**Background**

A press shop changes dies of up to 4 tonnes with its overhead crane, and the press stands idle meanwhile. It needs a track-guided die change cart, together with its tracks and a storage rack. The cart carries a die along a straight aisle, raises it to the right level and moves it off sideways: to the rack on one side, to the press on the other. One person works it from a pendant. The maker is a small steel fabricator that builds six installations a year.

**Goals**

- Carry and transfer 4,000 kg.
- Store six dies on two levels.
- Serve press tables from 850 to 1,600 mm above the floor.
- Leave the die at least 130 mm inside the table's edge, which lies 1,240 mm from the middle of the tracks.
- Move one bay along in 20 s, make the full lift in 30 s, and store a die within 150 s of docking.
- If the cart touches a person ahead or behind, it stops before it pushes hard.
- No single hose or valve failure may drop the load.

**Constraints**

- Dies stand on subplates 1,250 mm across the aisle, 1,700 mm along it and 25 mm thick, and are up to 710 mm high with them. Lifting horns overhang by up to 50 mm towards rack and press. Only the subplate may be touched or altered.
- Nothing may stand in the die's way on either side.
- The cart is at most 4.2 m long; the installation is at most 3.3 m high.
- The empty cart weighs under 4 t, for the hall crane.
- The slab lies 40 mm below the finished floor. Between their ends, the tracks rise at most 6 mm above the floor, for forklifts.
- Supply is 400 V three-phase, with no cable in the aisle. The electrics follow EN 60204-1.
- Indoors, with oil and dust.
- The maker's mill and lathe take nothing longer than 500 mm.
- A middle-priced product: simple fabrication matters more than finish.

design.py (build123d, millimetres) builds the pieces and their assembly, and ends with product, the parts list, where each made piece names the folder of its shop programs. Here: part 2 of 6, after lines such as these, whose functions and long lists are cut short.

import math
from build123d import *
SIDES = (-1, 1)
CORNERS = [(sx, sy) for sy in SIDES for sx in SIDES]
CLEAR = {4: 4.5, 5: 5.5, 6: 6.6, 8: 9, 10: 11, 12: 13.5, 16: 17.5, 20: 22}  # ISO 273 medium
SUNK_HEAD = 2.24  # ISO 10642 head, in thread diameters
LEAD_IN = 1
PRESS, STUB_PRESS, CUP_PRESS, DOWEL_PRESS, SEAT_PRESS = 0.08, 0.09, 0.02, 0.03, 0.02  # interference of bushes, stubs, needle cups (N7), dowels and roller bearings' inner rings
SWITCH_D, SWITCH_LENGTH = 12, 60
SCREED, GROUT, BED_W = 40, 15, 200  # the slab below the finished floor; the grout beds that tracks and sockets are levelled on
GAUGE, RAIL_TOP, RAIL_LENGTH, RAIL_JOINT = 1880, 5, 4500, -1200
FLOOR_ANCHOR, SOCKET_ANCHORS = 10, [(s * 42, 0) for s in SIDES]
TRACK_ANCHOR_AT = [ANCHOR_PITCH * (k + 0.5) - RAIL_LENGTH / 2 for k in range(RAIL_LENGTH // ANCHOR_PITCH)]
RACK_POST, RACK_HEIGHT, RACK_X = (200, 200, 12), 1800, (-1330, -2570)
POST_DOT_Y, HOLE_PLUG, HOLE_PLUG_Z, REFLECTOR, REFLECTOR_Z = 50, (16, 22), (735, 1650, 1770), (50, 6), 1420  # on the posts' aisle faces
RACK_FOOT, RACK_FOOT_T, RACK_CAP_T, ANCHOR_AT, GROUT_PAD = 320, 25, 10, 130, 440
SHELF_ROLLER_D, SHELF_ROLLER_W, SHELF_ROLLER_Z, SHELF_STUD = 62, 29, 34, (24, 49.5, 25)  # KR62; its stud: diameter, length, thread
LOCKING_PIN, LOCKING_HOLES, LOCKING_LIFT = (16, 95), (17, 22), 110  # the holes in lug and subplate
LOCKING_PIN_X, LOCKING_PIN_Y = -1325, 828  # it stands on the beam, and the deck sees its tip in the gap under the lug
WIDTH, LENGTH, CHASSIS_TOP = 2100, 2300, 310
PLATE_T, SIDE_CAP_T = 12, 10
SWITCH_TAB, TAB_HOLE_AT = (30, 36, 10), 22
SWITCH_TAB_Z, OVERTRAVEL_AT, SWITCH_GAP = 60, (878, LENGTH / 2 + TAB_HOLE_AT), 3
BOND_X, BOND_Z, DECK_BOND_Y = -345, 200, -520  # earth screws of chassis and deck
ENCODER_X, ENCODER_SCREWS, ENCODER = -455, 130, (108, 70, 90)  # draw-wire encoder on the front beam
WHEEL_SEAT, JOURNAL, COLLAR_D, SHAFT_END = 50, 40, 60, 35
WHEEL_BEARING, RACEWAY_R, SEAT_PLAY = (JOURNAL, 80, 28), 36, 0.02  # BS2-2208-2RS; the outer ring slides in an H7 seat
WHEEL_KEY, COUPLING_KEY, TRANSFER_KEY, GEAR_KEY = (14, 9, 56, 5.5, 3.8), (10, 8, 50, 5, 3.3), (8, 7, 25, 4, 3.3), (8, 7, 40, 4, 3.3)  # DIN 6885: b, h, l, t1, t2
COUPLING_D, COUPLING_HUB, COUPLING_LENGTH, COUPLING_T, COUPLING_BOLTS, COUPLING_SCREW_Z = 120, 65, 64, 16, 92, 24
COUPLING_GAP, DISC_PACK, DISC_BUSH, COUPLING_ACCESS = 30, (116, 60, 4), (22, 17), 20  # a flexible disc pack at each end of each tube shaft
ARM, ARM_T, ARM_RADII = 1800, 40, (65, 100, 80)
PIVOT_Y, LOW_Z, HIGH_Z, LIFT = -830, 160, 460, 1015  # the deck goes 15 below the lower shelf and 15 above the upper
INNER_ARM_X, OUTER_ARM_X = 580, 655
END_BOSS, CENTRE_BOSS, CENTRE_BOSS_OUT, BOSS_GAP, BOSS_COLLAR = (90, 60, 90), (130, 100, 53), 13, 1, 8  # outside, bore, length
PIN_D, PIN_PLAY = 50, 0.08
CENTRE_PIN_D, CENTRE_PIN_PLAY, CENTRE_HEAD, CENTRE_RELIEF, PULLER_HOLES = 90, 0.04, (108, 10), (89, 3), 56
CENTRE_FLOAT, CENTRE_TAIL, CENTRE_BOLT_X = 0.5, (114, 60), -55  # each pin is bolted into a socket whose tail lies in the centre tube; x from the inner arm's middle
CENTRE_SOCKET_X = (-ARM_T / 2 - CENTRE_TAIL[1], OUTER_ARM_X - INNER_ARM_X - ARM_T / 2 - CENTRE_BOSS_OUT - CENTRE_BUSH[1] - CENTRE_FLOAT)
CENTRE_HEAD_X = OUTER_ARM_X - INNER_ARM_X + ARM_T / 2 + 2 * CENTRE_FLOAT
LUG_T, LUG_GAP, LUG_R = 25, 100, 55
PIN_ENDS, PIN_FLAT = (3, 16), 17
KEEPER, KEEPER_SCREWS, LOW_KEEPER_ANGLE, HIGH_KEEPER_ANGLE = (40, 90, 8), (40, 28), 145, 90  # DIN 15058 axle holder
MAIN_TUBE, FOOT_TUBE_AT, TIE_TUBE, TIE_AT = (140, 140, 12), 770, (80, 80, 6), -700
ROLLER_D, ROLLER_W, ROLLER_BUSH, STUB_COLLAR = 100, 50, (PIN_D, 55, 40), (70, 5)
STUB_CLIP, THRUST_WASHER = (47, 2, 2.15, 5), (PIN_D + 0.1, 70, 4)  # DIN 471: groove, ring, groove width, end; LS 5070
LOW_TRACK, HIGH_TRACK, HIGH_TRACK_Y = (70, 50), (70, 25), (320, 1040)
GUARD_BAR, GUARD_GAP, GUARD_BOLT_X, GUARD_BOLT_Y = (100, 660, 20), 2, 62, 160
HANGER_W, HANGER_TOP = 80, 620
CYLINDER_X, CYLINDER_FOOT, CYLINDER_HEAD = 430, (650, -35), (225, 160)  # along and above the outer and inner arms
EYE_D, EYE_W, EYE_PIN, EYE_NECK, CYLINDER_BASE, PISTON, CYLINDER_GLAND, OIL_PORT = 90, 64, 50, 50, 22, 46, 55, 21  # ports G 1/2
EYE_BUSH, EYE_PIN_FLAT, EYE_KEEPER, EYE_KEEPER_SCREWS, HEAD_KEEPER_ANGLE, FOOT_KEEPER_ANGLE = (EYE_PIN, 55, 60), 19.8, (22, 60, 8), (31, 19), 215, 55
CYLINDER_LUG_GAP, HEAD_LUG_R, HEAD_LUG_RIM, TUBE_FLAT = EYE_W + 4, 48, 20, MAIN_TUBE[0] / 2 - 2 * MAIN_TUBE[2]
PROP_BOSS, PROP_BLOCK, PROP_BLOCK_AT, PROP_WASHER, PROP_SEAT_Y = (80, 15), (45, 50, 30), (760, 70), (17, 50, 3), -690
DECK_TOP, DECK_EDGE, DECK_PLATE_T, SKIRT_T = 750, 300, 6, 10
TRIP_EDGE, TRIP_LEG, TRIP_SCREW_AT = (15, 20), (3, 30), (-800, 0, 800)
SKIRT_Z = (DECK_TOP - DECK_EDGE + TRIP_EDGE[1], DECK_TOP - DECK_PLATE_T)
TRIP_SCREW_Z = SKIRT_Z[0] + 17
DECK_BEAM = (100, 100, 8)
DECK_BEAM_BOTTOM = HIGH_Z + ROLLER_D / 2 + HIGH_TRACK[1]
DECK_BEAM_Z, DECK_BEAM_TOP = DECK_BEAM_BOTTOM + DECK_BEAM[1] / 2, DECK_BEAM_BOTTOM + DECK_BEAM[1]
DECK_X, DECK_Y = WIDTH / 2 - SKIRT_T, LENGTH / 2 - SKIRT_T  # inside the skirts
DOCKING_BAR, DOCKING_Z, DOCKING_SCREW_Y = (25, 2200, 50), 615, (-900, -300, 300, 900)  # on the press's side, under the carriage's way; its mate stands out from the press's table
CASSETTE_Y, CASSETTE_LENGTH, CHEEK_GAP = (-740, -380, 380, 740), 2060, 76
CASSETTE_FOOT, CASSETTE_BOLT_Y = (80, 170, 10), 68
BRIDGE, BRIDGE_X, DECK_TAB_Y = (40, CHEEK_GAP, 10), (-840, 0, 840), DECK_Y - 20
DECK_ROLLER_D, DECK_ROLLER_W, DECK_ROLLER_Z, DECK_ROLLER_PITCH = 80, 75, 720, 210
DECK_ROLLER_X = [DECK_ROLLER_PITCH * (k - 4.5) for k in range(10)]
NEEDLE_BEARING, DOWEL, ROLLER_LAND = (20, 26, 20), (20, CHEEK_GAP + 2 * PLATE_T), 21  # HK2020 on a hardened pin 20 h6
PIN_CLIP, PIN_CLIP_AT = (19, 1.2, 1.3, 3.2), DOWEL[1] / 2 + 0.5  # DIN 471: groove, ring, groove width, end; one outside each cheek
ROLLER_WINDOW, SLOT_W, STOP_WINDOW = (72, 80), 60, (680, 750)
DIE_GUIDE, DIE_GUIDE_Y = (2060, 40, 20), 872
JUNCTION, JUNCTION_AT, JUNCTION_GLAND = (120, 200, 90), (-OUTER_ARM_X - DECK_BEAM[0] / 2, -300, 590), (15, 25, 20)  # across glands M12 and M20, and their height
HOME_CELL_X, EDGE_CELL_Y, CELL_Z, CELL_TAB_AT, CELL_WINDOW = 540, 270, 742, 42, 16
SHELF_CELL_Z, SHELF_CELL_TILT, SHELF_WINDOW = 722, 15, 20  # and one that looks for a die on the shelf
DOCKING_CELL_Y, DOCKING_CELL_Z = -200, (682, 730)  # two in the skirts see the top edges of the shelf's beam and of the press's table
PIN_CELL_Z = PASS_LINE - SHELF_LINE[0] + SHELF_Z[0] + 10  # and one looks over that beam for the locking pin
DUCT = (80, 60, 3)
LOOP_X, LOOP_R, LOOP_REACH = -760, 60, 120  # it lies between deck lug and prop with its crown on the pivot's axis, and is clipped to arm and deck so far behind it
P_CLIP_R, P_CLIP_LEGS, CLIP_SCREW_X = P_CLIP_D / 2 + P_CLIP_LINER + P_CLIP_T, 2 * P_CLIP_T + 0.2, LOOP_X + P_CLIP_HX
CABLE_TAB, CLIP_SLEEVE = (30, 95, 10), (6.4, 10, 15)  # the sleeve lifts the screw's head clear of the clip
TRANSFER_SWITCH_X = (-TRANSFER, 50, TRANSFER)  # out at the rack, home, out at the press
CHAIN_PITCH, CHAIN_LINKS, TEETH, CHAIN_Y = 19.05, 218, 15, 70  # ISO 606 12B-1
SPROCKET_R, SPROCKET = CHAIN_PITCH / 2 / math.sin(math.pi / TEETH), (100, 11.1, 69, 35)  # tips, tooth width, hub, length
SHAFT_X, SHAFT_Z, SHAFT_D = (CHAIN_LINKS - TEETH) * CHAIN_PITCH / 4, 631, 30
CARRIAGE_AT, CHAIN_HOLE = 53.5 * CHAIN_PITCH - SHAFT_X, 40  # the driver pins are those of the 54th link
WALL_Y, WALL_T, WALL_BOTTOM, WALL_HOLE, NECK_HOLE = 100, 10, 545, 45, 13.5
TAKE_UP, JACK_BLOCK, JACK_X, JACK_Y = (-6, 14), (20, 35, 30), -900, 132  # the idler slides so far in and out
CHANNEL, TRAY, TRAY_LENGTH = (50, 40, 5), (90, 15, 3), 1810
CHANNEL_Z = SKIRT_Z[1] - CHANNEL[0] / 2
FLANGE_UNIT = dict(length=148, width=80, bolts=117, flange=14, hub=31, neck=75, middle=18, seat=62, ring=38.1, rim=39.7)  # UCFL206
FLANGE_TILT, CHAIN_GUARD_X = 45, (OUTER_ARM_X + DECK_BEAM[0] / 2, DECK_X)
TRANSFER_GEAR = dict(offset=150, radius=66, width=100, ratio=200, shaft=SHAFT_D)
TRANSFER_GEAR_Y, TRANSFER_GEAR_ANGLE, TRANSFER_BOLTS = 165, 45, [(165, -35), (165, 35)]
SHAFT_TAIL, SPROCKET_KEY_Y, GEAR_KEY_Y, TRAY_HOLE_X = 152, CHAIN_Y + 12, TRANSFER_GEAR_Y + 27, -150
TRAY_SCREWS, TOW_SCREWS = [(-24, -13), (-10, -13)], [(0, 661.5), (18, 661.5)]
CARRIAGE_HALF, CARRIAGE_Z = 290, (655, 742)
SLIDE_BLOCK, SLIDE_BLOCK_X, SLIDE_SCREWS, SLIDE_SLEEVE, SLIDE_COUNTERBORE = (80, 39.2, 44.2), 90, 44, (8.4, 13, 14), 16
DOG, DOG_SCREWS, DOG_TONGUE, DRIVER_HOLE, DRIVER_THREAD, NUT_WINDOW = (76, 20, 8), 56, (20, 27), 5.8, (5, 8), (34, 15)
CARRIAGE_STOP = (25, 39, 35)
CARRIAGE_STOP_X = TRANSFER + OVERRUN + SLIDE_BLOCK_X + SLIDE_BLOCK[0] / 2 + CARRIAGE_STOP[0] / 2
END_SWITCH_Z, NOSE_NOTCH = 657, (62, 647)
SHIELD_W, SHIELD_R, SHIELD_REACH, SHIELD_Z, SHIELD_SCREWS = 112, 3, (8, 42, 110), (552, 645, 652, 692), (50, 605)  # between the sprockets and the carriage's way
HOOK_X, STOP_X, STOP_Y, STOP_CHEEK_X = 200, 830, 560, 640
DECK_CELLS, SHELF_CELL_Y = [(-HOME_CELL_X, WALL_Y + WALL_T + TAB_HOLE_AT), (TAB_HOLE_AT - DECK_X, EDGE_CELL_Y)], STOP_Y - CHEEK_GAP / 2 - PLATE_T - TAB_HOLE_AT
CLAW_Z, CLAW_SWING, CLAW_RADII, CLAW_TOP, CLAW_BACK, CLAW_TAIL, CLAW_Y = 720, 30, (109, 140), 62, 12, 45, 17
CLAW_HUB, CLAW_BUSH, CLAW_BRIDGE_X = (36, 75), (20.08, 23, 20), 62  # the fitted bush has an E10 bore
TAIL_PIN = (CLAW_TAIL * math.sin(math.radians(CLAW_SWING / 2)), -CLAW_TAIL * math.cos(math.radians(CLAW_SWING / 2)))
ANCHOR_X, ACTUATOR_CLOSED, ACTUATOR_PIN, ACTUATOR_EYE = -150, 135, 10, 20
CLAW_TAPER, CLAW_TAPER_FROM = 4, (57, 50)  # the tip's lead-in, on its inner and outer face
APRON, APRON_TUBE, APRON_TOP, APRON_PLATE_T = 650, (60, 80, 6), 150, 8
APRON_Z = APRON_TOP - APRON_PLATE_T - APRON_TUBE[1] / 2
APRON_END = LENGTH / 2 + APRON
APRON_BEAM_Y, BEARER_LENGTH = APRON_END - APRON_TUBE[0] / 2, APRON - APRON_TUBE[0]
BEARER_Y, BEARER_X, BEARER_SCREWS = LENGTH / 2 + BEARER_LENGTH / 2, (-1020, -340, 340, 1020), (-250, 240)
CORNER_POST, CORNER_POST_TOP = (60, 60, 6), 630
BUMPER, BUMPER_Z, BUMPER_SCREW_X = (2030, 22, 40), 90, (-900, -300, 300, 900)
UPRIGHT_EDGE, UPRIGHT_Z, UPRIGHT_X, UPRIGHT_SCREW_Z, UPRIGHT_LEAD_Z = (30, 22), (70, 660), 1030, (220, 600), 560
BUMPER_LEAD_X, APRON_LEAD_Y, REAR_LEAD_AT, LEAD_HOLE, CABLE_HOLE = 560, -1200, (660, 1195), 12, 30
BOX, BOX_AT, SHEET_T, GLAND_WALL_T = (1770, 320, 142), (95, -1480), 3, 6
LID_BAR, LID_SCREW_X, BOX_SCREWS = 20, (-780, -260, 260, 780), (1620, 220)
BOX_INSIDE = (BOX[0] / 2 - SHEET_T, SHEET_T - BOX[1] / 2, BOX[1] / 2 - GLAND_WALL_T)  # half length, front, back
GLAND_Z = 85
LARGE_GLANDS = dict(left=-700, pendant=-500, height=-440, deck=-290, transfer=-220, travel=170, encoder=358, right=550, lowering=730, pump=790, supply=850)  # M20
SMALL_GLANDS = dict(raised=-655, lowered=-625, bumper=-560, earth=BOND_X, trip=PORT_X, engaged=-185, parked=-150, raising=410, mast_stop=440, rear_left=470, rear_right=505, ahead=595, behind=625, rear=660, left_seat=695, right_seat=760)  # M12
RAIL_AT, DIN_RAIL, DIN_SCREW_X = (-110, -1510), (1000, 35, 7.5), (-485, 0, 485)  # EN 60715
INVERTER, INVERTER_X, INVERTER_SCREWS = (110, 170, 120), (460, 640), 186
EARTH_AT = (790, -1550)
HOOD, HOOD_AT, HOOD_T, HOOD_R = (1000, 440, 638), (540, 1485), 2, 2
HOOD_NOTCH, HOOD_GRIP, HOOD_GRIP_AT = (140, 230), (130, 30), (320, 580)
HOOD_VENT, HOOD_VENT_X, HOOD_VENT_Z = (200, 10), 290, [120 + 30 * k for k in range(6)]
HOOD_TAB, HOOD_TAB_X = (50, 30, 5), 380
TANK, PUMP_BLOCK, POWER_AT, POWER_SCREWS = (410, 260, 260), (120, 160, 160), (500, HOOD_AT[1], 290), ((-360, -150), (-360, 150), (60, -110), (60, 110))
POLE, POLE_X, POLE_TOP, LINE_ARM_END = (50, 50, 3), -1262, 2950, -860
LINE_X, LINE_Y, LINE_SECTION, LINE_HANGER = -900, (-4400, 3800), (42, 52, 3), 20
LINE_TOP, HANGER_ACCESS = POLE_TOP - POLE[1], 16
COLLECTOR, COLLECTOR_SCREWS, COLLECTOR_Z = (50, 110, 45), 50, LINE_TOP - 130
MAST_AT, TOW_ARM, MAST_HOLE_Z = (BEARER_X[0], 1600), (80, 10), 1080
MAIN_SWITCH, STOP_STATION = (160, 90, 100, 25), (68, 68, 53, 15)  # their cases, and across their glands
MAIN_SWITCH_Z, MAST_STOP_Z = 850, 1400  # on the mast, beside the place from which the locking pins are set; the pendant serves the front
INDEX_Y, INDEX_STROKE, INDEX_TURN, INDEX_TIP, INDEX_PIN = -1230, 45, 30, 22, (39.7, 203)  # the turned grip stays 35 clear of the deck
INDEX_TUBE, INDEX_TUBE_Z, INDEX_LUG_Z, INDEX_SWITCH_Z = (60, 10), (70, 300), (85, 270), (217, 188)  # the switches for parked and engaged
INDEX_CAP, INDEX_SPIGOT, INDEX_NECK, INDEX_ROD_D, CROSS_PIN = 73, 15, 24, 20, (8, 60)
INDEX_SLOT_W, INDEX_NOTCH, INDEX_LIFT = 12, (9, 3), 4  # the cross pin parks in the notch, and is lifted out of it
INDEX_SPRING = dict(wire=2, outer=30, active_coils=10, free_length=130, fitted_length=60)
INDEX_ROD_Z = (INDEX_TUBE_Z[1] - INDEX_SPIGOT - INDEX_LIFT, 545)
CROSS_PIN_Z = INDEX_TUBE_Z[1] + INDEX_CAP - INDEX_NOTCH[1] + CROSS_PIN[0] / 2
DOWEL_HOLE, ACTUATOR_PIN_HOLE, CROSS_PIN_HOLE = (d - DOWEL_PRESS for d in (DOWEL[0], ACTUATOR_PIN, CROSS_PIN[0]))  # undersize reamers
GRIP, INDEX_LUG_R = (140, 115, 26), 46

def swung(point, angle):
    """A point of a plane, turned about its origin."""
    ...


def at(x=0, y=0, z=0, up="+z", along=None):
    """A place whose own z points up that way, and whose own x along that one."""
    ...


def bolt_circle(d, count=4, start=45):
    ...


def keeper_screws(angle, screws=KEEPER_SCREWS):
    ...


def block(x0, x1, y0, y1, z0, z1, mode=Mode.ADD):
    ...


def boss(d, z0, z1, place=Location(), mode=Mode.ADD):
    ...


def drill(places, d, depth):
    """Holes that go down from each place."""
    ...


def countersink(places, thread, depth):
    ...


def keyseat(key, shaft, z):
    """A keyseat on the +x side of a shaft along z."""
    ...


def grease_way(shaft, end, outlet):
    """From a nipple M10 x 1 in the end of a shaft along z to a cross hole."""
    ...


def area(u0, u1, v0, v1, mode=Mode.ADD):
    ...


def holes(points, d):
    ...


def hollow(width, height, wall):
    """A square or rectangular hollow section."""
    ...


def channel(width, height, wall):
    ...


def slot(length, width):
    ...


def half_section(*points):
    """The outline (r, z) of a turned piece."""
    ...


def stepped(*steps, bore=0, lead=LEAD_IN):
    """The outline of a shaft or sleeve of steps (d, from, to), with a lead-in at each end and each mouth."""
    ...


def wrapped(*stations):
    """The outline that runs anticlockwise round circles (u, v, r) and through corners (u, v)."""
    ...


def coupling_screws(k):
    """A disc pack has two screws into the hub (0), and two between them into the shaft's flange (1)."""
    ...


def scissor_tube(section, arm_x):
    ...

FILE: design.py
def make_centre_tube():
    with BuildPart() as tube:
        add(scissor_tube(MAIN_TUBE, INNER_ARM_X))
        drill([at(-MAIN_TUBE[0] / 2, 0, s * (INNER_ARM_X + CENTRE_BOLT_X), "-x") for s in SIDES], CLEAR[12], MAIN_TUBE[2])
    return tube.part


def make_foot_tube():
    return scissor_tube(MAIN_TUBE, OUTER_ARM_X)


def make_inner_tie():
    return scissor_tube(TIE_TUBE, INNER_ARM_X)


def make_outer_tie():
    return scissor_tube(TIE_TUBE, OUTER_ARM_X)


def make_cable_tab():
    width, length, thickness = CABLE_TAB
    with BuildPart() as tab:
        block(-width / 2, width / 2, 0, length, 0, thickness)
        drill([at(0, -CLIP_SCREW_X - OUTER_ARM_X - ARM_T / 2, thickness)], 6, thickness)
    return tab.part


def make_head_lug():
    (u, v), r = CYLINDER_HEAD, 2 * MAIN_TUBE[2]
    corner = lambda su, sv: (su * TUBE_FLAT - u, sv * TUBE_FLAT - v, r + HEAD_LUG_RIM)
    with BuildPart() as lug:
        with BuildSketch():
            add(wrapped(corner(1, -1), (0, 0, HEAD_LUG_R), corner(-1, 1), corner(-1, -1)))  # a collar round the centre tube
            with Locations((BOSS_GAP / 2 - u, BOSS_GAP / 2 - v)):  # tacked against two faces of the tube
                RectangleRounded(MAIN_TUBE[0] + BOSS_GAP, MAIN_TUBE[1] + BOSS_GAP, r, mode=Mode.SUBTRACT)
            holes([(0, 0)], EYE_PIN)
            holes(keeper_screws(HEAD_KEEPER_ANGLE, EYE_KEEPER_SCREWS), 8)
        extrude(amount=LUG_T / 2, both=True)
    return lug.part


def make_foot_lug():
    face, v = FOOT_TUBE_AT - MAIN_TUBE[0] / 2 - CYLINDER_FOOT[0], CYLINDER_FOOT[1]
    with BuildPart() as lug:
        with BuildSketch():
            add(wrapped((face, -TUBE_FLAT - v), (face, TUBE_FLAT - v), (0, 0, EYE_D / 2)))
            holes([(0, 0)], EYE_PIN)
            holes(keeper_screws(FOOT_KEEPER_ANGLE, EYE_KEEPER_SCREWS), 8)
        extrude(amount=LUG_T / 2, both=True)
    return lug.part


def make_centre_pin():
    d, relief, top = CENTRE_PIN_D - CENTRE_PIN_PLAY, CENTRE_HEAD_X - CENTRE_RELIEF[1], CENTRE_HEAD_X + CENTRE_HEAD[1]
    with BuildPart() as pin:
        revolve(stepped((d, CENTRE_SOCKET_X[0], relief), (CENTRE_RELIEF[0], relief, CENTRE_HEAD_X), (CENTRE_HEAD[0], CENTRE_HEAD_X, top), lead=2), Axis.Z)
        drill([at(-d / 2, 0, CENTRE_BOLT_X, "-x")] + [at(s * PULLER_HOLES / 2, 0, top) for s in SIDES], 12, 26)
        grease_way(d, top, CENTRE_HEAD_X - CENTRE_BOSS[2] / 2)  # it opens on the side that the cylinders leave unloaded
    return pin.part


def kept_pin(d, gap, flat):
    """A greased pin through two lugs so far apart; its keeper lies on z = 0."""
    with BuildPart() as pin:
        revolve(stepped((d - PIN_PLAY, -gap - 2 * LUG_T - PIN_ENDS[0], PIN_ENDS[1]), lead=2), Axis.Z)
        block(flat, d, -d, d, -0.25, KEEPER[2] + 0.25, Mode.SUBTRACT)
        grease_way(d, PIN_ENDS[1], -LUG_T - gap / 2)
    return pin.part


def make_pivot_pin():
    return kept_pin(PIN_D, LUG_GAP, PIN_FLAT)


def make_keeper_plate():
    with BuildPart() as keeper:
        with BuildSketch():
            with Locations((PIN_FLAT + 0.2 + KEEPER[0] / 2, 0)):
                RectangleRounded(*KEEPER[:2], 4)
            holes(keeper_screws(0), CLEAR[10])
        extrude(amount=KEEPER[2])
    return keeper.part


def make_cylinder_pin():
    return kept_pin(EYE_PIN, CYLINDER_LUG_GAP, EYE_PIN_FLAT)


def make_cylinder_keeper():
    with BuildPart() as keeper:
        with BuildSketch():
            with Locations((EYE_KEEPER_SCREWS[0], 0)):
                SlotOverall(EYE_KEEPER[1], EYE_KEEPER[0], rotation=90)
            holes(keeper_screws(0, EYE_KEEPER_SCREWS), CLEAR[8])
        extrude(amount=EYE_KEEPER[2])
    return keeper.part


def make_roller_stub():
    d, (groove, _, width, end) = PIN_D - 0.04, STUB_CLIP
    tip = STUB_COLLAR[1] + ROLLER_W + THRUST_WASHER[2] + 0.5
    with BuildPart() as stub:
        revolve(stepped((END_BOSS[1] + STUB_PRESS, 2 - END_BOSS[2], 0), (STUB_COLLAR[0], 0, STUB_COLLAR[1]), (d, STUB_COLLAR[1], tip), (groove, tip, tip + width), (d, tip + width, tip + width + end)), Axis.Z)
    return stub.part


def make_scissor_roller():
    with BuildPart() as roller:
        revolve(stepped((ROLLER_D, -ROLLER_W / 2, ROLLER_W / 2), bore=ROLLER_BUSH[1]), Axis.Z)
    return roller.part


# Deck
def make_deck_beam():
    top = DECK_BEAM[1] / 2
    with BuildPart() as beam:
        with BuildSketch(Plane.XZ):
            hollow(*DECK_BEAM)
        extrude(amount=DECK_Y, both=True)
        drill([at(DECK_BEAM[0] / 2, s * CHAIN_Y, 0, "+x") for s in SIDES], CHAIN_HOLE, DECK_BEAM[0])  # the return runs of the chains
        drill([at(0, y + s * CASSETTE_BOLT_Y, top) for y in CASSETTE_Y for s in SIDES], 8, DECK_BEAM[2])
        drill([at(-DECK_BEAM[0] / 2, y, JUNCTION_AT[2] - DECK_BEAM_Z, "-x") for y in (DECK_BOND_Y, *[JUNCTION_AT[1] + s * (JUNCTION[1] / 2 + 10) for s in SIDES])], 6, DECK_BEAM[2])
    return beam.part


def make_deck_cross_beam():
    with BuildPart() as beam:
        with BuildSketch(Plane.YZ):
            hollow(*DECK_BEAM)
        extrude(amount=OUTER_ARM_X - DECK_BEAM[0] / 2, both=True)
        drill([at(ENCODER_X, 0, -DECK_BEAM[1] / 2, "-z")], 6, DECK_BEAM[2])
    return beam.part


def make_prop_seat():
    with BuildPart() as seat:
        with BuildSketch(Plane.YZ):
            hollow(*DECK_BEAM)
        extrude(amount=DECK_X - OUTER_ARM_X - DECK_BEAM[0] / 2)
        drill([at(-CLIP_SCREW_X - OUTER_ARM_X - DECK_BEAM[0] / 2, PROP_SEAT_Y - PIVOT_Y - LOOP_REACH, -DECK_BEAM[1] / 2, "-z")], 6, DECK_BEAM[2])  # the left seat carries a cable clip
    return seat.part


def make_end_skirt():
    with BuildPart() as skirt:
        with BuildSketch(Plane.XZ):
            area(-WIDTH / 2, WIDTH / 2, *SKIRT_Z)
            holes([(x, TRIP_SCREW_Z) for x in TRIP_SCREW_AT], 6)
        extrude(amount=SKIRT_T / 2, both=True)
    return skirt.part


def long_skirt(points, d, cells):
    with BuildPart() as skirt:
        with BuildSketch(Plane.YZ):
            area(-DECK_Y, DECK_Y, *SKIRT_Z)
            area(-NOSE_NOTCH[0], NOSE_NOTCH[0], NOSE_NOTCH[1], SKIRT_Z[1], Mode.SUBTRACT)  # the carriage reaches out here
            area(-WALL_Y, WALL_Y, SKIRT_Z[1] - CHANNEL[0], SKIRT_Z[1], Mode.SUBTRACT)
            holes([(y, TRIP_SCREW_Z) for y in TRIP_SCREW_AT] + [(s * SHIELD_SCREWS[0] / 2, SHIELD_SCREWS[1]) for s in SIDES], 6)
            holes(points, d)
            holes(cells, SWITCH_D)
        extrude(amount=SKIRT_T / 2, both=True)
    return skirt.part


def make_side_skirt():
    return long_skirt([(y, DOCKING_Z) for y in DOCKING_SCREW_Y], 10, [(DOCKING_CELL_Y, DOCKING_CELL_Z[1])])


def make_rack_skirt():
    """Nothing stands out from this side, which passes the horns of stored dies at 45."""
    return long_skirt([(SHELF_CELL_Y, SHELF_CELL_Z + 2)], SHELF_WINDOW, [(DOCKING_CELL_Y, DOCKING_CELL_Z[0]), (LOCKING_PIN_Y, PIN_CELL_Z)])


def make_deck_lug():
    bottom, top = DECK_BEAM_BOTTOM - HIGH_Z, HANGER_TOP - HIGH_Z
    with BuildPart() as lug:
        with BuildSketch(Plane.YZ):
            add(wrapped((0, 0, LUG_R), (70, bottom), (70, top), (-70, top), (-70, bottom)))
            holes([(0, 0)], PIN_D)
            holes(keeper_screws(HIGH_KEEPER_ANGLE), 10)
        extrude(amount=LUG_T / 2, both=True)
    return lug.part


def make_upper_track():
    with BuildPart() as track:
        Box(HIGH_TRACK[0], HIGH_TRACK_Y[1] - HIGH_TRACK_Y[0], HIGH_TRACK[1])
    return track.part


def make_guard_hanger():
    with BuildPart() as hanger:
        block(-LUG_T / 2, LUG_T / 2, -HANGER_W / 2, HANGER_W / 2, 0, HANGER_TOP - HIGH_Z + ROLLER_D / 2 + GUARD_GAP)
        drill([at(GUARD_BOLT_X - (DECK_BEAM[0] + LUG_T) / 2, 0, 0, "-z")], 12, 28)
    return hanger.part


def make_docking_bar():
    with BuildPart() as bar:
        Box(*DOCKING_BAR)
        countersink([at(DOCKING_BAR[0] / 2, y, 0, "+x") for y in DOCKING_SCREW_Y], 10, DOCKING_BAR[0])
    return bar.part


def deck_screws():
    return [(x, y) for x in BRIDGE_X for y in (*CASSETTE_Y[2:], DECK_TAB_Y)]


def make_deck_plate():
    with BuildPart() as plate:
        with BuildSketch():
            area(-WIDTH / 2, WIDTH / 2, SLOT_W / 2, LENGTH / 2)
            with Locations(*[(x, y) for x in DECK_ROLLER_X for y in CASSETTE_Y[2:]]):
                RectangleRounded(*ROLLER_WINDOW, 3, mode=Mode.SUBTRACT)
            with Locations((-sum(STOP_WINDOW) / 2, STOP_Y)):
                RectangleRounded(STOP_WINDOW[1] - STOP_WINDOW[0], SLOT_W, 3, mode=Mode.SUBTRACT)
            holes(DECK_CELLS, CELL_WINDOW)
        extrude(amount=DECK_PLATE_T)
        countersink([at(x, y, DECK_PLATE_T) for x, y in deck_screws()], 6, DECK_PLATE_T)
    return plate.part


def make_die_guide():
    with BuildPart() as guide:
        with BuildSketch():
            Trapezoid(*DIE_GUIDE[:2], 45)  # the mitres lead the die in
        extrude(amount=DIE_GUIDE[2] / 2, both=True)
    return guide.part


def make_cassette_cheek():
    with BuildPart() as cheek:
        with BuildSketch(Plane.XZ):
            area(-CASSETTE_LENGTH / 2, CASSETTE_LENGTH / 2, DECK_BEAM_TOP + CASSETTE_FOOT[2] - DECK_ROLLER_Z, SKIRT_Z[1] - DECK_ROLLER_Z)
            holes([(x, 0) for x in DECK_ROLLER_X], DOWEL_HOLE)
        extrude(amount=PLATE_T / 2, both=True)
    return cheek.part


def make_cassette_foot():
    with BuildPart() as foot:
        with BuildSketch():
            RectangleRounded(*CASSETTE_FOOT[:2], 5)
            holes([(0, s * CASSETTE_BOLT_Y) for s in SIDES], CLEAR[8])
        extrude(amount=CASSETTE_FOOT[2])
    return foot.part


def make_bridge():
    with BuildPart() as bridge:
        Box(*BRIDGE)
        drill([at(z=BRIDGE[2] / 2)], 6, BRIDGE[2])
    return bridge.part


def make_deck_roller():
    half, seat, land = DECK_ROLLER_W / 2, (NEEDLE_BEARING[1] - CUP_PRESS) / 2, ROLLER_LAND / 2
    end = [(land, half - 1 - NEEDLE_BEARING[2]), (seat, half - 1 - NEEDLE_BEARING[2]), (seat, half - LEAD_IN), (seat + LEAD_IN, half), (DECK_ROLLER_D / 2 - LEAD_IN, half), (DECK_ROLLER_D / 2, half - LEAD_IN)]
    with BuildPart() as roller:
        revolve(half_section(*end, *[(r, -z) for r, z in end[::-1]]), Axis.Z)
    return roller.part


# Transfer
def make_transfer_wall():
    u, v = swung((FLANGE_UNIT["bolts"] / 2, 0), FLANGE_TILT)
    with BuildPart() as wall:
        with BuildSketch(Plane.XZ):
            area(-DECK_X, DECK_X, DECK_BEAM_TOP, SKIRT_Z[1])
            for side, (inward, outward) in zip(SIDES, (TAKE_UP, (0, 0))):
                x, slide = side * (SHAFT_X + (inward + outward) / 2), outward - inward
                area(side * CHAIN_GUARD_X[0], side * CHAIN_GUARD_X[1], WALL_BOTTOM, DECK_BEAM_TOP)
                with Locations((x, SHAFT_Z)):
                    RectangleRounded(WALL_HOLE + slide, WALL_HOLE, 15, mode=Mode.SUBTRACT)
                with Locations(*[(x + side * s * u, SHAFT_Z + s * v) for s in SIDES]):
                    Rectangle(NECK_HOLE + slide, NECK_HOLE, mode=Mode.SUBTRACT)  # for the bolts' square necks
                holes([(side * CARRIAGE_STOP_X, CHANNEL_Z)], CLEAR[10])
            holes([(x, END_SWITCH_Z) for x in TRANSFER_SWITCH_X], SWITCH_D)
        extrude(amount=WALL_T / 2, both=True)
    return wall.part


def make_chain_guard():
    with BuildPart() as guard:
        with BuildSketch():
            area(*CHAIN_GUARD_X, -WALL_Y - WALL_T / 2, WALL_Y + WALL_T / 2)
            holes([(SHAFT_X, 0)], 8)  # drain
        extrude(amount=-SHEET_T)
    return guard.part


def make_sprocket_shield():
    """It stands against the skirt at y = 0, and its two wings reach over the shaft."""
    (relief, shaft, tip), (bottom, sill, wing, top) = SHIELD_REACH, SHIELD_Z
    with BuildPart() as shield:
        with BuildSketch(Plane.XY.offset(bottom)):
            with Locations((0, tip)):
                RectangleRounded(SHIELD_W, 2 * tip, SHIELD_R + SHEET_T)
                RectangleRounded(SHIELD_W - 2 * SHEET_T, 2 * (tip - SHEET_T), SHIELD_R, mode=Mode.SUBTRACT)
            area(-SHIELD_W, SHIELD_W, tip, 2 * tip, Mode.SUBTRACT)
        extrude(amount=top - bottom)
        block(-SHIELD_W, SHIELD_W, 0, relief, sill, top, Mode.SUBTRACT)
        block(-SHIELD_W, SHIELD_W, shaft, tip, bottom, wing, Mode.SUBTRACT)
        drill([at(s * SHIELD_SCREWS[0] / 2, SHEET_T, SHIELD_SCREWS[1], "+y") for s in SIDES], CLEAR[6], SHEET_T)
    return shield.part


def make_jack_block():
    length, width, height = JACK_BLOCK
    with BuildPart() as lug:
        block(-length / 2, length / 2, 0, width, -height / 2, height / 2)
        drill([at(length / 2, JACK_Y - WALL_Y - WALL_T, 0, "+x")], 10, length)
    return lug.part


def make_carriage_stop():
    length, width, height = CARRIAGE_STOP
    with BuildPart() as stop:
        block(-length / 2, length / 2, -width / 2, width / 2, 0, height)
        drill([at(up="-z")], 10, 22)
    return stop.part


def make_chain_dog():
    with BuildPart() as dog:
        with BuildSketch():
            RectangleRounded(*DOG[:2], 4)
            area(-DOG_TONGUE[0] / 2, DOG_TONGUE[0] / 2, -DOG_TONGUE[1], 0)  # the transfer switches sense this tongue
            holes([(s * CHAIN_PITCH / 2, 0) for s in SIDES], DRIVER_HOLE)
        extrude(amount=DOG[2])
        countersink([at(s * DOG_SCREWS / 2, 0, DOG[2]) for s in SIDES], 6, DOG[2])
    return dog.part


def make_guide_channel():
    with BuildPart() as guide:
        with BuildSketch(Plane.YZ):
            channel(*CHANNEL)
        extrude(amount=DECK_X, both=True)
        drill([at(s * CARRIAGE_STOP_X, 0, CHANNEL[2]) for s in SIDES], CLEAR[10], CHANNEL[2])
    return guide.part


def make_cable_tray():
    with BuildPart() as tray:
        with BuildSketch(Plane.YZ):
            channel(*TRAY)
        extrude(amount=TRAY_LENGTH / 2, both=True)
        drill([at(TRAY_HOLE_X, 0, TRAY[2])], CABLE_HOLE, TRAY[2])
        drill([at(x, y, TRAY[2]) for x, y in TRAY_SCREWS], 5, TRAY[2])
    return tray.part


def make_cable_duct():
    with BuildPart() as duct:
        with BuildSketch(Plane.YZ):
            channel(*DUCT)
        extrude(amount=OUTER_ARM_X + DECK_BEAM[0] / 2, both=True)
    return duct.part


def transfer_bolts():
    """Where the gear unit is screwed to its bracket: x and z from the shaft."""
    return [swung((u, v), 180 + TRANSFER_GEAR_ANGLE) for u, v in TRANSFER_BOLTS]


def make_transfer_bracket():
    face = OUTER_ARM_X + DECK_BEAM[0] / 2 - SHAFT_X
    upper, lower = sorted(transfer_bolts(), key=lambda p: -p[1])
    with BuildPart() as bracket:
        with BuildSketch(Plane.XZ):
            add(wrapped((face, DECK_BEAM_BOTTOM + 15 - SHAFT_Z), (*lower, 24), (upper[0] + 40, upper[1], 24), (face, DECK_BEAM_TOP - 15 - SHAFT_Z)))
            holes([upper, lower], CLEAR[10])
        extrude(amount=PLATE_T / 2, both=True)
    return bracket.part


def transfer_shaft(end, *seats):
    with BuildPart() as shaft:
        revolve(stepped((SHAFT_D, -SHAFT_TAIL, end)), Axis.Z)
        for key, z in (*((TRANSFER_KEY, s * SPROCKET_KEY_Y) for s in SIDES), *seats):
            keyseat(key, SHAFT_D, z)
    return shaft.part


def make_transfer_shaft():
    return transfer_shaft(TRANSFER_GEAR_Y + TRANSFER_GEAR["width"] - 15, (GEAR_KEY, GEAR_KEY_Y))


def make_idler_shaft():
    return transfer_shaft(SHAFT_TAIL)

def make_carriage_cheek():
    with BuildPart() as cheek:
        with BuildSketch(Plane.XZ):
            with Locations((0, sum(CARRIAGE_Z) / 2)):
                RectangleRounded(2 * CARRIAGE_HALF, CARRIAGE_Z[1] - CARRIAGE_Z[0], 5)
            holes([(s * HOOK_X, CLAW_Z) for s in SIDES], DOWEL_HOLE)
            holes([(s * (HOOK_X + ANCHOR_X), CLAW_Z + TAIL_PIN[1]) for s in SIDES], ACTUATOR_PIN_HOLE)
            holes([(s * SLIDE_BLOCK_X + t * SLIDE_SCREWS / 2, CHANNEL_Z) for s in SIDES for t in SIDES], 8)
            holes([(s * DOG_SCREWS / 2, SHAFT_Z + SPROCKET_R) for s in SIDES], 6)
            holes(TOW_SCREWS, 5)
            with Locations((0, SHAFT_Z + SPROCKET_R)):
                SlotOverall(*NUT_WINDOW, mode=Mode.SUBTRACT)  # for the nuts on the chain's pins
        extrude(amount=PLATE_T / 2, both=True)
    return cheek.part


def make_stop_cheek():
    with BuildPart() as cheek:
        with BuildSketch(Plane.XZ):
            area(STOP_CHEEK_X - STOP_X, DECK_X - STOP_X, DECK_BEAM_TOP - CLAW_Z, SKIRT_Z[1] - CLAW_Z)
            holes([(0, 0)], DOWEL_HOLE)
            holes([(-ANCHOR_X, TAIL_PIN[1])], ACTUATOR_PIN_HOLE)
        extrude(amount=PLATE_T / 2, both=True)
    return cheek.part


def make_slide_block():
    with BuildPart() as slide:
        block(-SLIDE_BLOCK[0] / 2, SLIDE_BLOCK[0] / 2, -SLIDE_BLOCK[1] / 2, SLIDE_BLOCK[1] / 2, 0, SLIDE_BLOCK[2])
        places = [at(s * SLIDE_SCREWS / 2, 0, SLIDE_BLOCK[2]) for s in SIDES]
        drill(places, SLIDE_SLEEVE[1], SLIDE_BLOCK[2])
        drill(places, SLIDE_COUNTERBORE, SLIDE_BLOCK[2] - SLIDE_SLEEVE[2])
    return slide.part


def make_claw():
    (inner, outer), (inner_end, outer_end) = CLAW_RADII, CLAW_TAPER_FROM
    on = lambda r, z: (math.sqrt(r * r - z * z), z)
    with BuildPart() as claw:
        with BuildSketch():
            add(wrapped((0, 0, CLAW_HUB[0] / 2 + 5), (*TAIL_PIN, 14), (30, -20), (100, -12), on(outer, 10), on(inner, CLAW_BACK), (28, CLAW_BACK)))
            with BuildLine():  # the claw's faces are concentric with its pivot
                RadiusArc(on(outer, 10), on(outer, outer_end), -outer)
                Polyline(on(outer, outer_end), on(outer - CLAW_TAPER, CLAW_TOP), on(inner + CLAW_TAPER, CLAW_TOP), on(inner, inner_end))
                RadiusArc(on(inner, inner_end), on(inner, CLAW_BACK), inner)
                Line(on(inner, CLAW_BACK), on(outer, 10))
            make_face()
            holes([(0, 0)], CLAW_HUB[0] - 5.6)
            holes([TAIL_PIN], ACTUATOR_PIN_HOLE)
        extrude(amount=PLATE_T / 2, both=True)
    return claw.part


def make_claw_hub():
    half, seat, inside = CLAW_HUB[1] / 2, CLAW_HUB[0] - 6, CLAW_Y - PLATE_T / 2
    with BuildPart() as hub:
        revolve(stepped((seat, -half, -inside), (CLAW_HUB[0], -inside, inside), (seat, inside, half), bore=CLAW_BUSH[1], lead=0.5), Axis.Z)
    return hub.part


def make_actuator_spacer():
    with BuildPart() as spacer:
        revolve(stepped((16, 0, (CHEEK_GAP - ACTUATOR_EYE) / 2 - 0.5), bore=ACTUATOR_PIN + 0.5, lead=0.5), Axis.Z)
    return spacer.part


# Aprons
def make_bearer():
    with BuildPart() as bearer:
        with BuildSketch(Plane.XZ):
            hollow(*APRON_TUBE)
        extrude(amount=BEARER_LENGTH / 2, both=True)
        drill([at(0, y, APRON_TUBE[1] / 2) for y in BEARER_SCREWS], 6, APRON_TUBE[2])
    return bearer.part


def make_apron_beam():
    with BuildPart() as beam:
        with BuildSketch(Plane.YZ):
            hollow(*APRON_TUBE)
        extrude(amount=WIDTH / 2, both=True)
        drill([at(x, APRON_TUBE[0] / 2, BUMPER_Z - APRON_Z, "+y") for x in BUMPER_SCREW_X], 6, APRON_TUBE[2])
        drill([at(BUMPER_LEAD_X, APRON_TUBE[0] / 2, BUMPER_Z - APRON_Z, "+y")], LEAD_HOLE, APRON_TUBE[0])
    return beam.part


def corner_post(side):
    x = side * (UPRIGHT_X - BEARER_X[-1])
    with BuildPart() as post:
        with BuildSketch(Plane.XY.offset(APRON_TOP - APRON_PLATE_T)):
            hollow(*CORNER_POST)
        extrude(amount=CORNER_POST_TOP - APRON_TOP + APRON_PLATE_T)
        drill([at(x, -CORNER_POST[1] / 2, z, "-y") for z in UPRIGHT_SCREW_Z], 6, CORNER_POST[2])
        drill([at(x, CORNER_POST[1] / 2, UPRIGHT_LEAD_Z, "+y")], LEAD_HOLE, CORNER_POST[1])
    return post.part


def make_left_post():
    return corner_post(-1)


def make_right_post():
    return corner_post(1)


def apron_screws(end):
    return [(x, end * (BEARER_Y + y)) for x in BEARER_X for y in BEARER_SCREWS]


def box_screws():
    return [(sx * BOX_SCREWS[0] / 2, sy * BOX_SCREWS[1] / 2) for sx, sy in CORNERS]


def switch_notch(end):
    x, y = OVERTRAVEL_AT
    area(x - SWITCH_TAB[0] / 2, x + SWITCH_TAB[0] / 2, end * LENGTH / 2, end * (y + SWITCH_TAB[0] / 2), Mode.SUBTRACT)


def make_front_plate():
    notch = CORNER_POST[0] + 8
    with BuildPart() as plate:
        with BuildSketch():
            area(-WIDTH / 2, WIDTH / 2, -APRON_END, -LENGTH / 2 - 1)
            for side in SIDES:
                area(side * WIDTH / 2, side * (WIDTH / 2 - notch), -APRON_END, notch - APRON_END, Mode.SUBTRACT)
            area(-INDEX_LUG_R - 6, INDEX_LUG_R + 6, INDEX_Y - INDEX_LUG_R - 6, -LENGTH / 2, Mode.SUBTRACT)  # round the index pin
            switch_notch(-1)
            holes([(BOX_AT[0] + x, BOX_AT[1] + y) for x, y in box_screws()], 8)
            holes([(-BUMPER_LEAD_X, APRON_LEAD_Y)], CABLE_HOLE)
        extrude(amount=APRON_PLATE_T)
        countersink([at(x, y, APRON_PLATE_T) for x, y in apron_screws(-1)], 6, APRON_PLATE_T)
    return plate.part


def hood_screws():
    return [(HOOD_AT[0] + sx * HOOD_TAB_X, HOOD_AT[1] + sy * (HOOD[1] + HOOD_TAB[1] + 4) / 2) for sx, sy in CORNERS]


def power_screws():
    return [(POWER_AT[0] + x, POWER_AT[1] + y) for x, y in POWER_SCREWS]


def make_rear_plate():
    notch = CORNER_POST[0] + 8
    with BuildPart() as plate:
        with BuildSketch():
            area(-WIDTH / 2, WIDTH / 2, LENGTH / 2 + 1, APRON_END)
            for side in SIDES:
                area(side * WIDTH / 2, side * (WIDTH / 2 - notch), APRON_END - notch, APRON_END, Mode.SUBTRACT)
            area(-WIDTH / 2, notch - WIDTH / 2, MAST_AT[1] - notch / 2, MAST_AT[1] + notch / 2, Mode.SUBTRACT)
            holes(hood_screws() + power_screws(), 8)
            holes([REAR_LEAD_AT], CABLE_HOLE)
            switch_notch(1)
        extrude(amount=APRON_PLATE_T)
        countersink([at(x, y, APRON_PLATE_T) for x, y in apron_screws(1)], 6, APRON_PLATE_T)
    return plate.part


# Overhead line and mast
def make_line_pole():
    with BuildPart() as pole:
        with BuildSketch():
            hollow(*POLE)
        extrude(amount=POLE_TOP - RACK_HEIGHT)
    return pole.part


def make_line_arm():
    with BuildPart() as arm:
        with BuildSketch(Plane.YZ.offset(POLE_X + POLE[0] / 2 - LINE_X)):
            hollow(*POLE)
        extrude(amount=LINE_ARM_END - POLE_X - POLE[0] / 2)
        drill([at(z=POLE[1] / 2)], HANGER_ACCESS, POLE[2])
        drill([at(z=-POLE[1] / 2, up="-z")], CLEAR[8], POLE[2])
    return arm.part


def case_screws(case):
    return [s * (case[0] / 2 + 10) for s in SIDES]


def mast_screws():
    return [at(CORNER_POST[0] / 2, 0, z + u, "+x") for case, z in ((MAIN_SWITCH, MAIN_SWITCH_Z), (STOP_STATION, MAST_STOP_Z)) for u in case_screws(case)]


def make_mast():
    with BuildPart() as mast:
        with BuildSketch(Plane.XY.offset(APRON_TOP - APRON_PLATE_T)):
            hollow(*CORNER_POST)
        extrude(amount=COLLECTOR_Z - TOW_ARM[1] - APRON_TOP + APRON_PLATE_T)
        drill([at(CORNER_POST[0] / 2, 0, MAST_HOLE_Z, "+x")], CABLE_HOLE, CORNER_POST[2])
        drill(mast_screws(), 6, CORNER_POST[2])
    return mast.part


def make_tow_arm():
    reach, half = LINE_X - MAST_AT[0], TOW_ARM[0] / 2
    with BuildPart() as arm:
        with BuildSketch():
            area(-CORNER_POST[0] / 2, reach + COLLECTOR[0] / 2, -half, half)
            holes([(0, 0)], 20)  # for the gland that holds the supply cable
            with Locations(*[(reach, s * COLLECTOR_SCREWS / 2) for s in SIDES]):
                SlotOverall(CLEAR[8] + 16, CLEAR[8], mode=Mode.SUBTRACT)
        extrude(amount=-TOW_ARM[1])
    return arm.part


# Control box
def inverter_screws():
    return [(x, RAIL_AT[1] + s * INVERTER_SCREWS / 2) for x in INVERTER_X for s in SIDES]


def make_box_floor():
    with BuildPart() as floor:
        with BuildSketch():
            area(-BOX_INSIDE[0], *BOX_INSIDE)
            holes(box_screws(), CLEAR[8])
            holes([(x - BOX_AT[0], y - BOX_AT[1]) for x, y in inverter_screws() + [(RAIL_AT[0] + x, RAIL_AT[1]) for x in DIN_SCREW_X] + [EARTH_AT]], 5)
        extrude(amount=GLAND_WALL_T)
    return floor.part


def make_box_front():
    with BuildPart() as wall:
        with BuildSketch(Plane.XZ):
            area(-BOX[0] / 2, BOX[0] / 2, 0, BOX[2])
        extrude(amount=SHEET_T / 2, both=True)
    return wall.part


def make_gland_wall():
    with BuildPart() as wall:
        with BuildSketch(Plane.XZ):
            area(-BOX[0] / 2, BOX[0] / 2, 0, BOX[2])
            for glands, d in ((LARGE_GLANDS, 20), (SMALL_GLANDS, 12)):
                holes([(x - BOX_AT[0], GLAND_Z) for x in glands.values()], d)
        extrude(amount=GLAND_WALL_T / 2, both=True)
    return wall.part


def make_box_end():
    with BuildPart() as wall:
        with BuildSketch(Plane.YZ):
            area(*BOX_INSIDE[1:], 0, BOX[2])
        extrude(amount=SHEET_T / 2, both=True)
    return wall.part


def make_lid_bar():
    with BuildPart() as bar:
        Box(2 * BOX_INSIDE[0], LID_BAR, LID_BAR)
        drill([at(x, 0, LID_BAR / 2) for x in LID_SCREW_X], 6, 14)  # blind, so that no water passes the gasket
    return bar.part


def make_end_bar():
    with BuildPart() as bar:
        block(-LID_BAR / 2, LID_BAR / 2, BOX_INSIDE[1] + LID_BAR, BOX_INSIDE[2] - LID_BAR, -LID_BAR / 2, LID_BAR / 2)
    return bar.part


def lid_screws():
    return [(x, y) for x in LID_SCREW_X for y in (BOX_INSIDE[1] + LID_BAR / 2, BOX_INSIDE[2] - LID_BAR / 2)]


def make_box_lid():
    with BuildPart() as lid:
        with BuildSketch():
            RectangleRounded(*BOX[:2], 3)
            holes(lid_screws(), CLEAR[6])
        extrude(amount=SHEET_T)
    return lid.part


# Rear hood
def hood_openings():
    """Slots (x, z, length, height) in each long face: hand grips and vents."""
    return [(s * HOOD_GRIP_AT[0], HOOD_GRIP_AT[1], *HOOD_GRIP) for s in SIDES] + [(s * HOOD_VENT_X, z, *HOOD_VENT) for s in SIDES for z in HOOD_VENT_Z]


def make_hood_wall():
    with BuildPart() as wall:
        with BuildSketch():
            RectangleRounded(*HOOD[:2], HOOD_R + HOOD_T)
            RectangleRounded(HOOD[0] - 2 * HOOD_T, HOOD[1] - 2 * HOOD_T, HOOD_R, mode=Mode.SUBTRACT)
            area(-HOOD[0], HOOD[0], 0, HOOD[1], Mode.SUBTRACT)
        extrude(amount=HOOD[2])
        with BuildSketch(Plane.XZ.offset(HOOD[1] / 2)):
            area(-HOOD_NOTCH[0] / 2, HOOD_NOTCH[0] / 2, 0, HOOD_NOTCH[1])  # for hoses and cables
            for x, z, length, height in hood_openings():
                with Locations((x, z)):
                    SlotOverall(length, height)
        extrude(amount=-HOOD_T, mode=Mode.SUBTRACT)
    return wall.part


def make_hood_top():
    with BuildPart() as top:
        with BuildSketch():
            RectangleRounded(HOOD[0] - HOOD_T, HOOD[1] - HOOD_T, HOOD_R + HOOD_T / 2)
        extrude(amount=HOOD_T)
    return top.part


def make_hood_tab():
    with BuildPart() as tab:
        with BuildSketch():
            area(-HOOD_TAB[0] / 2, HOOD_TAB[0] / 2, -2 - HOOD_TAB[1] / 2, HOOD_TAB[1] / 2 - 2)
            holes([(0, 0)], CLEAR[8])
        extrude(amount=HOOD_TAB[2])
    return tab.part


# Index pin
def make_index_lug():
    face = -LENGTH / 2 - INDEX_Y
    with BuildPart() as lug:
        with BuildSketch():
            add(wrapped((0, 0, INDEX_LUG_R), (INDEX_LUG_R, face), (-INDEX_LUG_R, face)))
            holes([(0, 0)], INDEX_TUBE[0] + 0.2)
        extrude(amount=PLATE_T / 2, both=True)
    return lug.part


def make_index_guide():
    with BuildPart() as guide:
        boss(INDEX_TUBE[0], *INDEX_TUBE_Z)
        boss(INDEX_TUBE[0] - 2 * INDEX_TUBE[1], *INDEX_TUBE_Z, mode=Mode.SUBTRACT)
        drill([at(-INDEX_TUBE[0] / 2, 0, z, "-x") for z in INDEX_SWITCH_Z], SWITCH_D, INDEX_TUBE[0] / 2)
    return guide.part


def make_index_cap():
    with BuildPart() as cap:
        revolve(stepped((INDEX_TUBE[0] - 2 * INDEX_TUBE[1] - 0.4, -INDEX_SPIGOT, 0), (INDEX_TUBE[0] - 4, 0, INDEX_CAP), bore=INDEX_ROD_D + 0.5), Axis.Z)
        with Locations((0, 0, INDEX_CAP)):  # the slot that the cross pin drops into, and the notch that it parks in
            Box(2 * INDEX_TUBE[0], INDEX_SLOT_W, 2 * (INDEX_STROKE + INDEX_NOTCH[1]), mode=Mode.SUBTRACT)
            Box(2 * INDEX_TUBE[0], INDEX_NOTCH[0], 2 * INDEX_NOTCH[1], rotation=(0, 0, -INDEX_TURN), mode=Mode.SUBTRACT)
    return cap.part


def make_index_pin():
    r, shoulder, top = INDEX_PIN[0] / 2, INDEX_PIN[1], INDEX_ROD_Z[0] - INDEX_TIP
    with BuildPart() as pin:
        revolve(half_section((0, 0), (r - 4, 0), (r, 10), (r, shoulder), (INDEX_NECK / 2, shoulder), (INDEX_NECK / 2, top - 1), (INDEX_NECK / 2 - 1, top), (0, top)), Axis.Z)
        drill([at(z=top)], 10, 24)
    return pin.part


def make_index_rod():
    with BuildPart() as rod:
        boss(INDEX_ROD_D, *INDEX_ROD_Z)
        drill([at(z=INDEX_ROD_Z[0], up="-z"), at(z=INDEX_ROD_Z[1])], 10, 22)
        drill([at(0, INDEX_ROD_D / 2, CROSS_PIN_Z, "+y")], CROSS_PIN_HOLE, INDEX_ROD_D)
    return rod.part


def make_index_spring():
    with BuildPart() as spring:
        boss(INDEX_SPRING["outer"], 0, INDEX_SPRING["fitted_length"])
        boss(INDEX_SPRING["outer"] - 2 * INDEX_SPRING["wire"], 0, INDEX_SPRING["fitted_length"], mode=Mode.SUBTRACT)
    return spring.part


# Standard parts
def socket_key(flats, top, depth):
    extrude(Plane.XY.offset(top) * hexagon(flats), amount=-depth, mode=Mode.SUBTRACT)


def hexagon(flats):
    with BuildSketch() as sketch:
        RegularPolygon(flats / 2, 6, major_radius=False)
    return sketch.sketch


def cap_screw(d, length):  # ISO 4762
    head, key = {5: (8.5, 4), 6: (10, 5), 8: (13, 6), 10: (16, 8), 12: (18, 10)}[d]
    with BuildPart() as screw:
        revolve(stepped((d, -length, 0), (head, 0, d), lead=0.6), Axis.Z)
        socket_key(key, d, 0.55 * d)
    return screw.part


def hex_bolt(d, length):  # ISO 4017
    flats, height = {10: (16, 6.4), 12: (18, 7.5), 16: (24, 10), 20: (30, 12.5)}[d]
    with BuildPart() as bolt:
        boss(d, -length, 0)
        extrude(hexagon(flats), amount=height)
    return bolt.part


def sunk_screw(d, length):  # ISO 10642
    with BuildPart() as screw:
        revolve(half_section((0, -length), (d / 2, -length), (d / 2, (1 - SUNK_HEAD) * d / 2), (SUNK_HEAD * d / 2, 0), (0, 0)), Axis.Z)
        socket_key({6: 4, 8: 5, 10: 6}[d], 0, 0.4 * d)
    return screw.part


def button_screw(d, length):  # ISO 7380
    head, height = {5: (9.5, 2.75), 6: (10.5, 3.3)}[d]
    with BuildPart() as screw:
        revolve(half_section((0, -length), (d / 2, -length), (d / 2, 0), (head / 2, 0), (head / 2, 0.5), (0.42 * head, 0.55 * height), (0.25 * head, height), (0, height)), Axis.Z)
        socket_key(d - 2, height, 0.6 * height)
    return screw.part


def set_screw(d, length):  # ISO 4026
    with BuildPart() as screw:
        revolve(stepped((d, -length, 0), lead=0.6), Axis.Z)
        socket_key(d / 2, 0, 0.5 * d)
    return screw.part


def carriage_bolt():  # DIN 603 M12 x 45
    with BuildPart() as bolt:
        revolve(half_section((0, -45), (6, -45), (6, 0), (15, 0), (15, 1.5), (11, 4.5), (5, 6.5), (0, 6.5)), Axis.Z)
        block(-6, 6, -6, 6, -8, 0)
    return bolt.part


def hex_nut(d, flats, height, collar=0):
    with BuildPart() as nut:
        extrude(hexagon(flats), amount=height)
        if collar:
            boss(flats - 1.5, height, height + collar)  # with the nylon insert
        boss(d, 0, height + collar, mode=Mode.SUBTRACT)
    return nut.part


def dowel(d, length):  # ISO 8734, m6
    with BuildPart() as pin:
        revolve(stepped((d, -length / 2, length / 2), lead=d / 20), Axis.Z)
    return pin.part


def grooved_pin():
    (groove, _, width, margin), d = PIN_CLIP, DOWEL[0]
    with BuildPart() as pin:
        revolve(stepped((d, -PIN_CLIP_AT - width - margin, PIN_CLIP_AT + width + margin), lead=d / 20), Axis.Z)
        for side in SIDES:
            revolve(half_section(*[(r / 2, side * (PIN_CLIP_AT + z)) for r, z in ((groove, 0), (d, 0), (d, width), (groove, width))]), Axis.Z, mode=Mode.SUBTRACT)
    return pin.part


def parallel_key(key, shaft):  # DIN 6885 A
    with BuildPart() as bar:
        extrude(Plane((shaft / 2 - key[3], 0, 0), x_dir=(0, 0, 1), z_dir=(1, 0, 0)) * slot(key[2], key[0]), amount=key[1])
    return bar.part


def circlip(groove, thickness, *_):  # DIN 471
    r = groove / 2
    with BuildPart() as clip:
        with BuildSketch():
            with Locations((0, 1)):
                Circle(r + 4)
            area(-8, 8, -r - 6, -r + 2)
            holes([(0, 0)], groove)
            area(-3, 3, -r - 6, 0, Mode.SUBTRACT)
            holes([(s * 5.5, -r - 3) for s in SIDES], 2.5)
        extrude(amount=thickness)
    return clip.part


def ring(bore, outside, width):
    """A bush, seal or drawn cup, standing on z = 0."""
    with BuildPart() as body:
        revolve(stepped((outside, 0, width), bore=bore, lead=0.3), Axis.Z)
    return body.part


def wheel_bearing_outer():  # BS2-2208-2RS
    with BuildPart() as outer:
        add(ring(*WHEEL_BEARING))
        with Locations((0, 0, WHEEL_BEARING[2] / 2)):
            Sphere(RACEWAY_R, mode=Mode.SUBTRACT)
    return outer.part


def wheel_bearing_inner():
    _, outside, width = WHEEL_BEARING
    with BuildPart() as inner:
        with Locations((0, 0, width / 2)):
            Sphere(RACEWAY_R - 0.05)  # its two rows of rollers and its seals are drawn with it
        boss(outside, 2, width - 2, mode=Mode.INTERSECT)
        boss(JOURNAL + 2, 0, width, mode=Mode.SUBTRACT)
        add(ring(JOURNAL, 52, width))
    return inner.part


def disc_pack():
    """It stands on the hub's face, z = 0, on two of its four bushes."""
    (outside, bore, thick), (bush, height) = DISC_PACK, DISC_BUSH
    with BuildPart() as pack:
        add(Pos(0, 0, (COUPLING_GAP - thick) / 2) * ring(bore, outside, thick))  # the leaves are drawn as one
        for k, z in enumerate((0, COUPLING_GAP - height)):
            for u, v in coupling_screws(k):
                boss(bush, z, z + height, Pos(u, v))
        drill([at(u, v, COUPLING_GAP) for u, v in bolt_circle(COUPLING_BOLTS)], 12.5, COUPLING_GAP)
    return pack.part


def flange_unit_housing():
    unit = FLANGE_UNIT
    ear = (unit["length"] - unit["bolts"]) / 2
    with BuildPart() as housing:
        extrude(wrapped((-unit["bolts"] / 2, 0, ear), (0, 0, unit["width"] / 2), (unit["bolts"] / 2, 0, ear), (0, 0, unit["width"] / 2)), amount=unit["flange"], dir=(0, 0, 1))
        boss(unit["neck"], unit["flange"], unit["hub"])
        boss(unit["seat"], 0, unit["middle"] - 9.5, mode=Mode.SUBTRACT)
        boss(unit["rim"] + 0.1, 0, unit["hub"], mode=Mode.SUBTRACT)  # the outer ring is drawn with the housing
        drill([at(s * unit["bolts"] / 2, 0, unit["flange"]) for s in SIDES], 16, unit["flange"])
    return housing.part


GRUB = at(SHAFT_D / 2 + 5, 0, FLANGE_UNIT["ring"] - 5, "+x")


def flange_unit_ring():
    with BuildPart() as inner:
        add(ring(SHAFT_D, FLANGE_UNIT["rim"], FLANGE_UNIT["ring"]))
        drill([GRUB], 6, FLANGE_UNIT["rim"] / 2)
    return inner.part


def grout_pad():
    with BuildPart() as pad:
        block(-GROUT_PAD / 2, GROUT_PAD / 2, -GROUT_PAD / 2, GROUT_PAD / 2, -SCREED, 0)
        chamfer(pad.edges().group_by(Axis.Z)[-1], 10)
        drill([at(s * ANCHOR_AT, s * ANCHOR_AT) for s in SIDES], 20, SCREED)
    return pad.part


def bed_anchors(span):
    """Under both lengths of a track, from their joint."""
    return [(sx * span / 2, sy * RAIL_LENGTH / 2 + y) for sx, sy in CORNERS for y in TRACK_ANCHOR_AT]


def grout_bed(length, anchors):
    with BuildPart() as bed:
        block(-BED_W / 2, BED_W / 2, -length / 2, length / 2, -GROUT, 0)
        drill([at(x, y) for x, y in anchors], FLOOR_ANCHOR, GROUT)
    return bed.part


def shelf_roller():
    with BuildPart() as roller:
        revolve(stepped((SHELF_STUD[0], -SHELF_STUD[1], 0), (44, 0, 1), (SHELF_ROLLER_D, 1, 1 + SHELF_ROLLER_W)), Axis.Z)  # its outer ring is drawn with the stud
        socket_key(14, 1 + SHELF_ROLLER_W, 8)
    return roller.part


def locking_pin():
    d, length = LOCKING_PIN
    with BuildPart() as pin:
        revolve(stepped((d, 0, length), lead=3), Axis.Z)
        with Locations(at(z=length + 19, up="+y")):
            Torus(22, 4)
    return pin.part


def buffer(d, height, thread, length):
    with BuildPart() as body:
        revolve(stepped((thread, -length, 0), (d, 0, height)), Axis.Z)
    return body.part


def tube_plug(width, height, wall):
    with BuildPart() as plug:
        with BuildSketch():
            RectangleRounded(width, height, 2 * wall)
        extrude(amount=5)
        with BuildSketch():
            hollow(width - 2 * wall, height - 2 * wall, wall / 2)
        extrude(amount=-14)
    return plug.part


def hole_plug():
    (hole, head), wall = HOLE_PLUG, RACK_POST[2]
    with BuildPart() as plug:
        revolve(stepped((hole + 0.8, -wall - 3, -wall), (hole, -wall, 0), (head, 0, 3)), Axis.Z)
        boss(hole - 2.4, -wall - 3, 0, mode=Mode.SUBTRACT)
    return plug.part


def reflector():
    with BuildPart() as disc:
        revolve(stepped((REFLECTOR[0], 0, REFLECTOR[1])), Axis.Z)
    return disc.part


def grease_nipple():  # DIN 71412 A, M10 x 1
    with BuildPart() as nipple:
        revolve(half_section((0, -5.5), (5, -5.5), (5, 3), (2.3, 3), (2.3, 6), (3.25, 8), (2, 10.5), (0, 10.5)), Axis.Z)
        extrude(hexagon(11), amount=3)
    return nipple.part


def cable_gland(d):  # EN 62444, pitch 1.5
    flats, height, bore = {12: (15, 20, 6.5), 20: (25, 25, 13.5)}[d]
    with BuildPart() as gland:
        revolve(stepped((d, -9, 6), (flats - 1, 6, height), lead=1.5), Axis.Z)
        extrude(hexagon(flats), amount=6)
        boss(bore, -9, height, mode=Mode.SUBTRACT)
    return gland.part
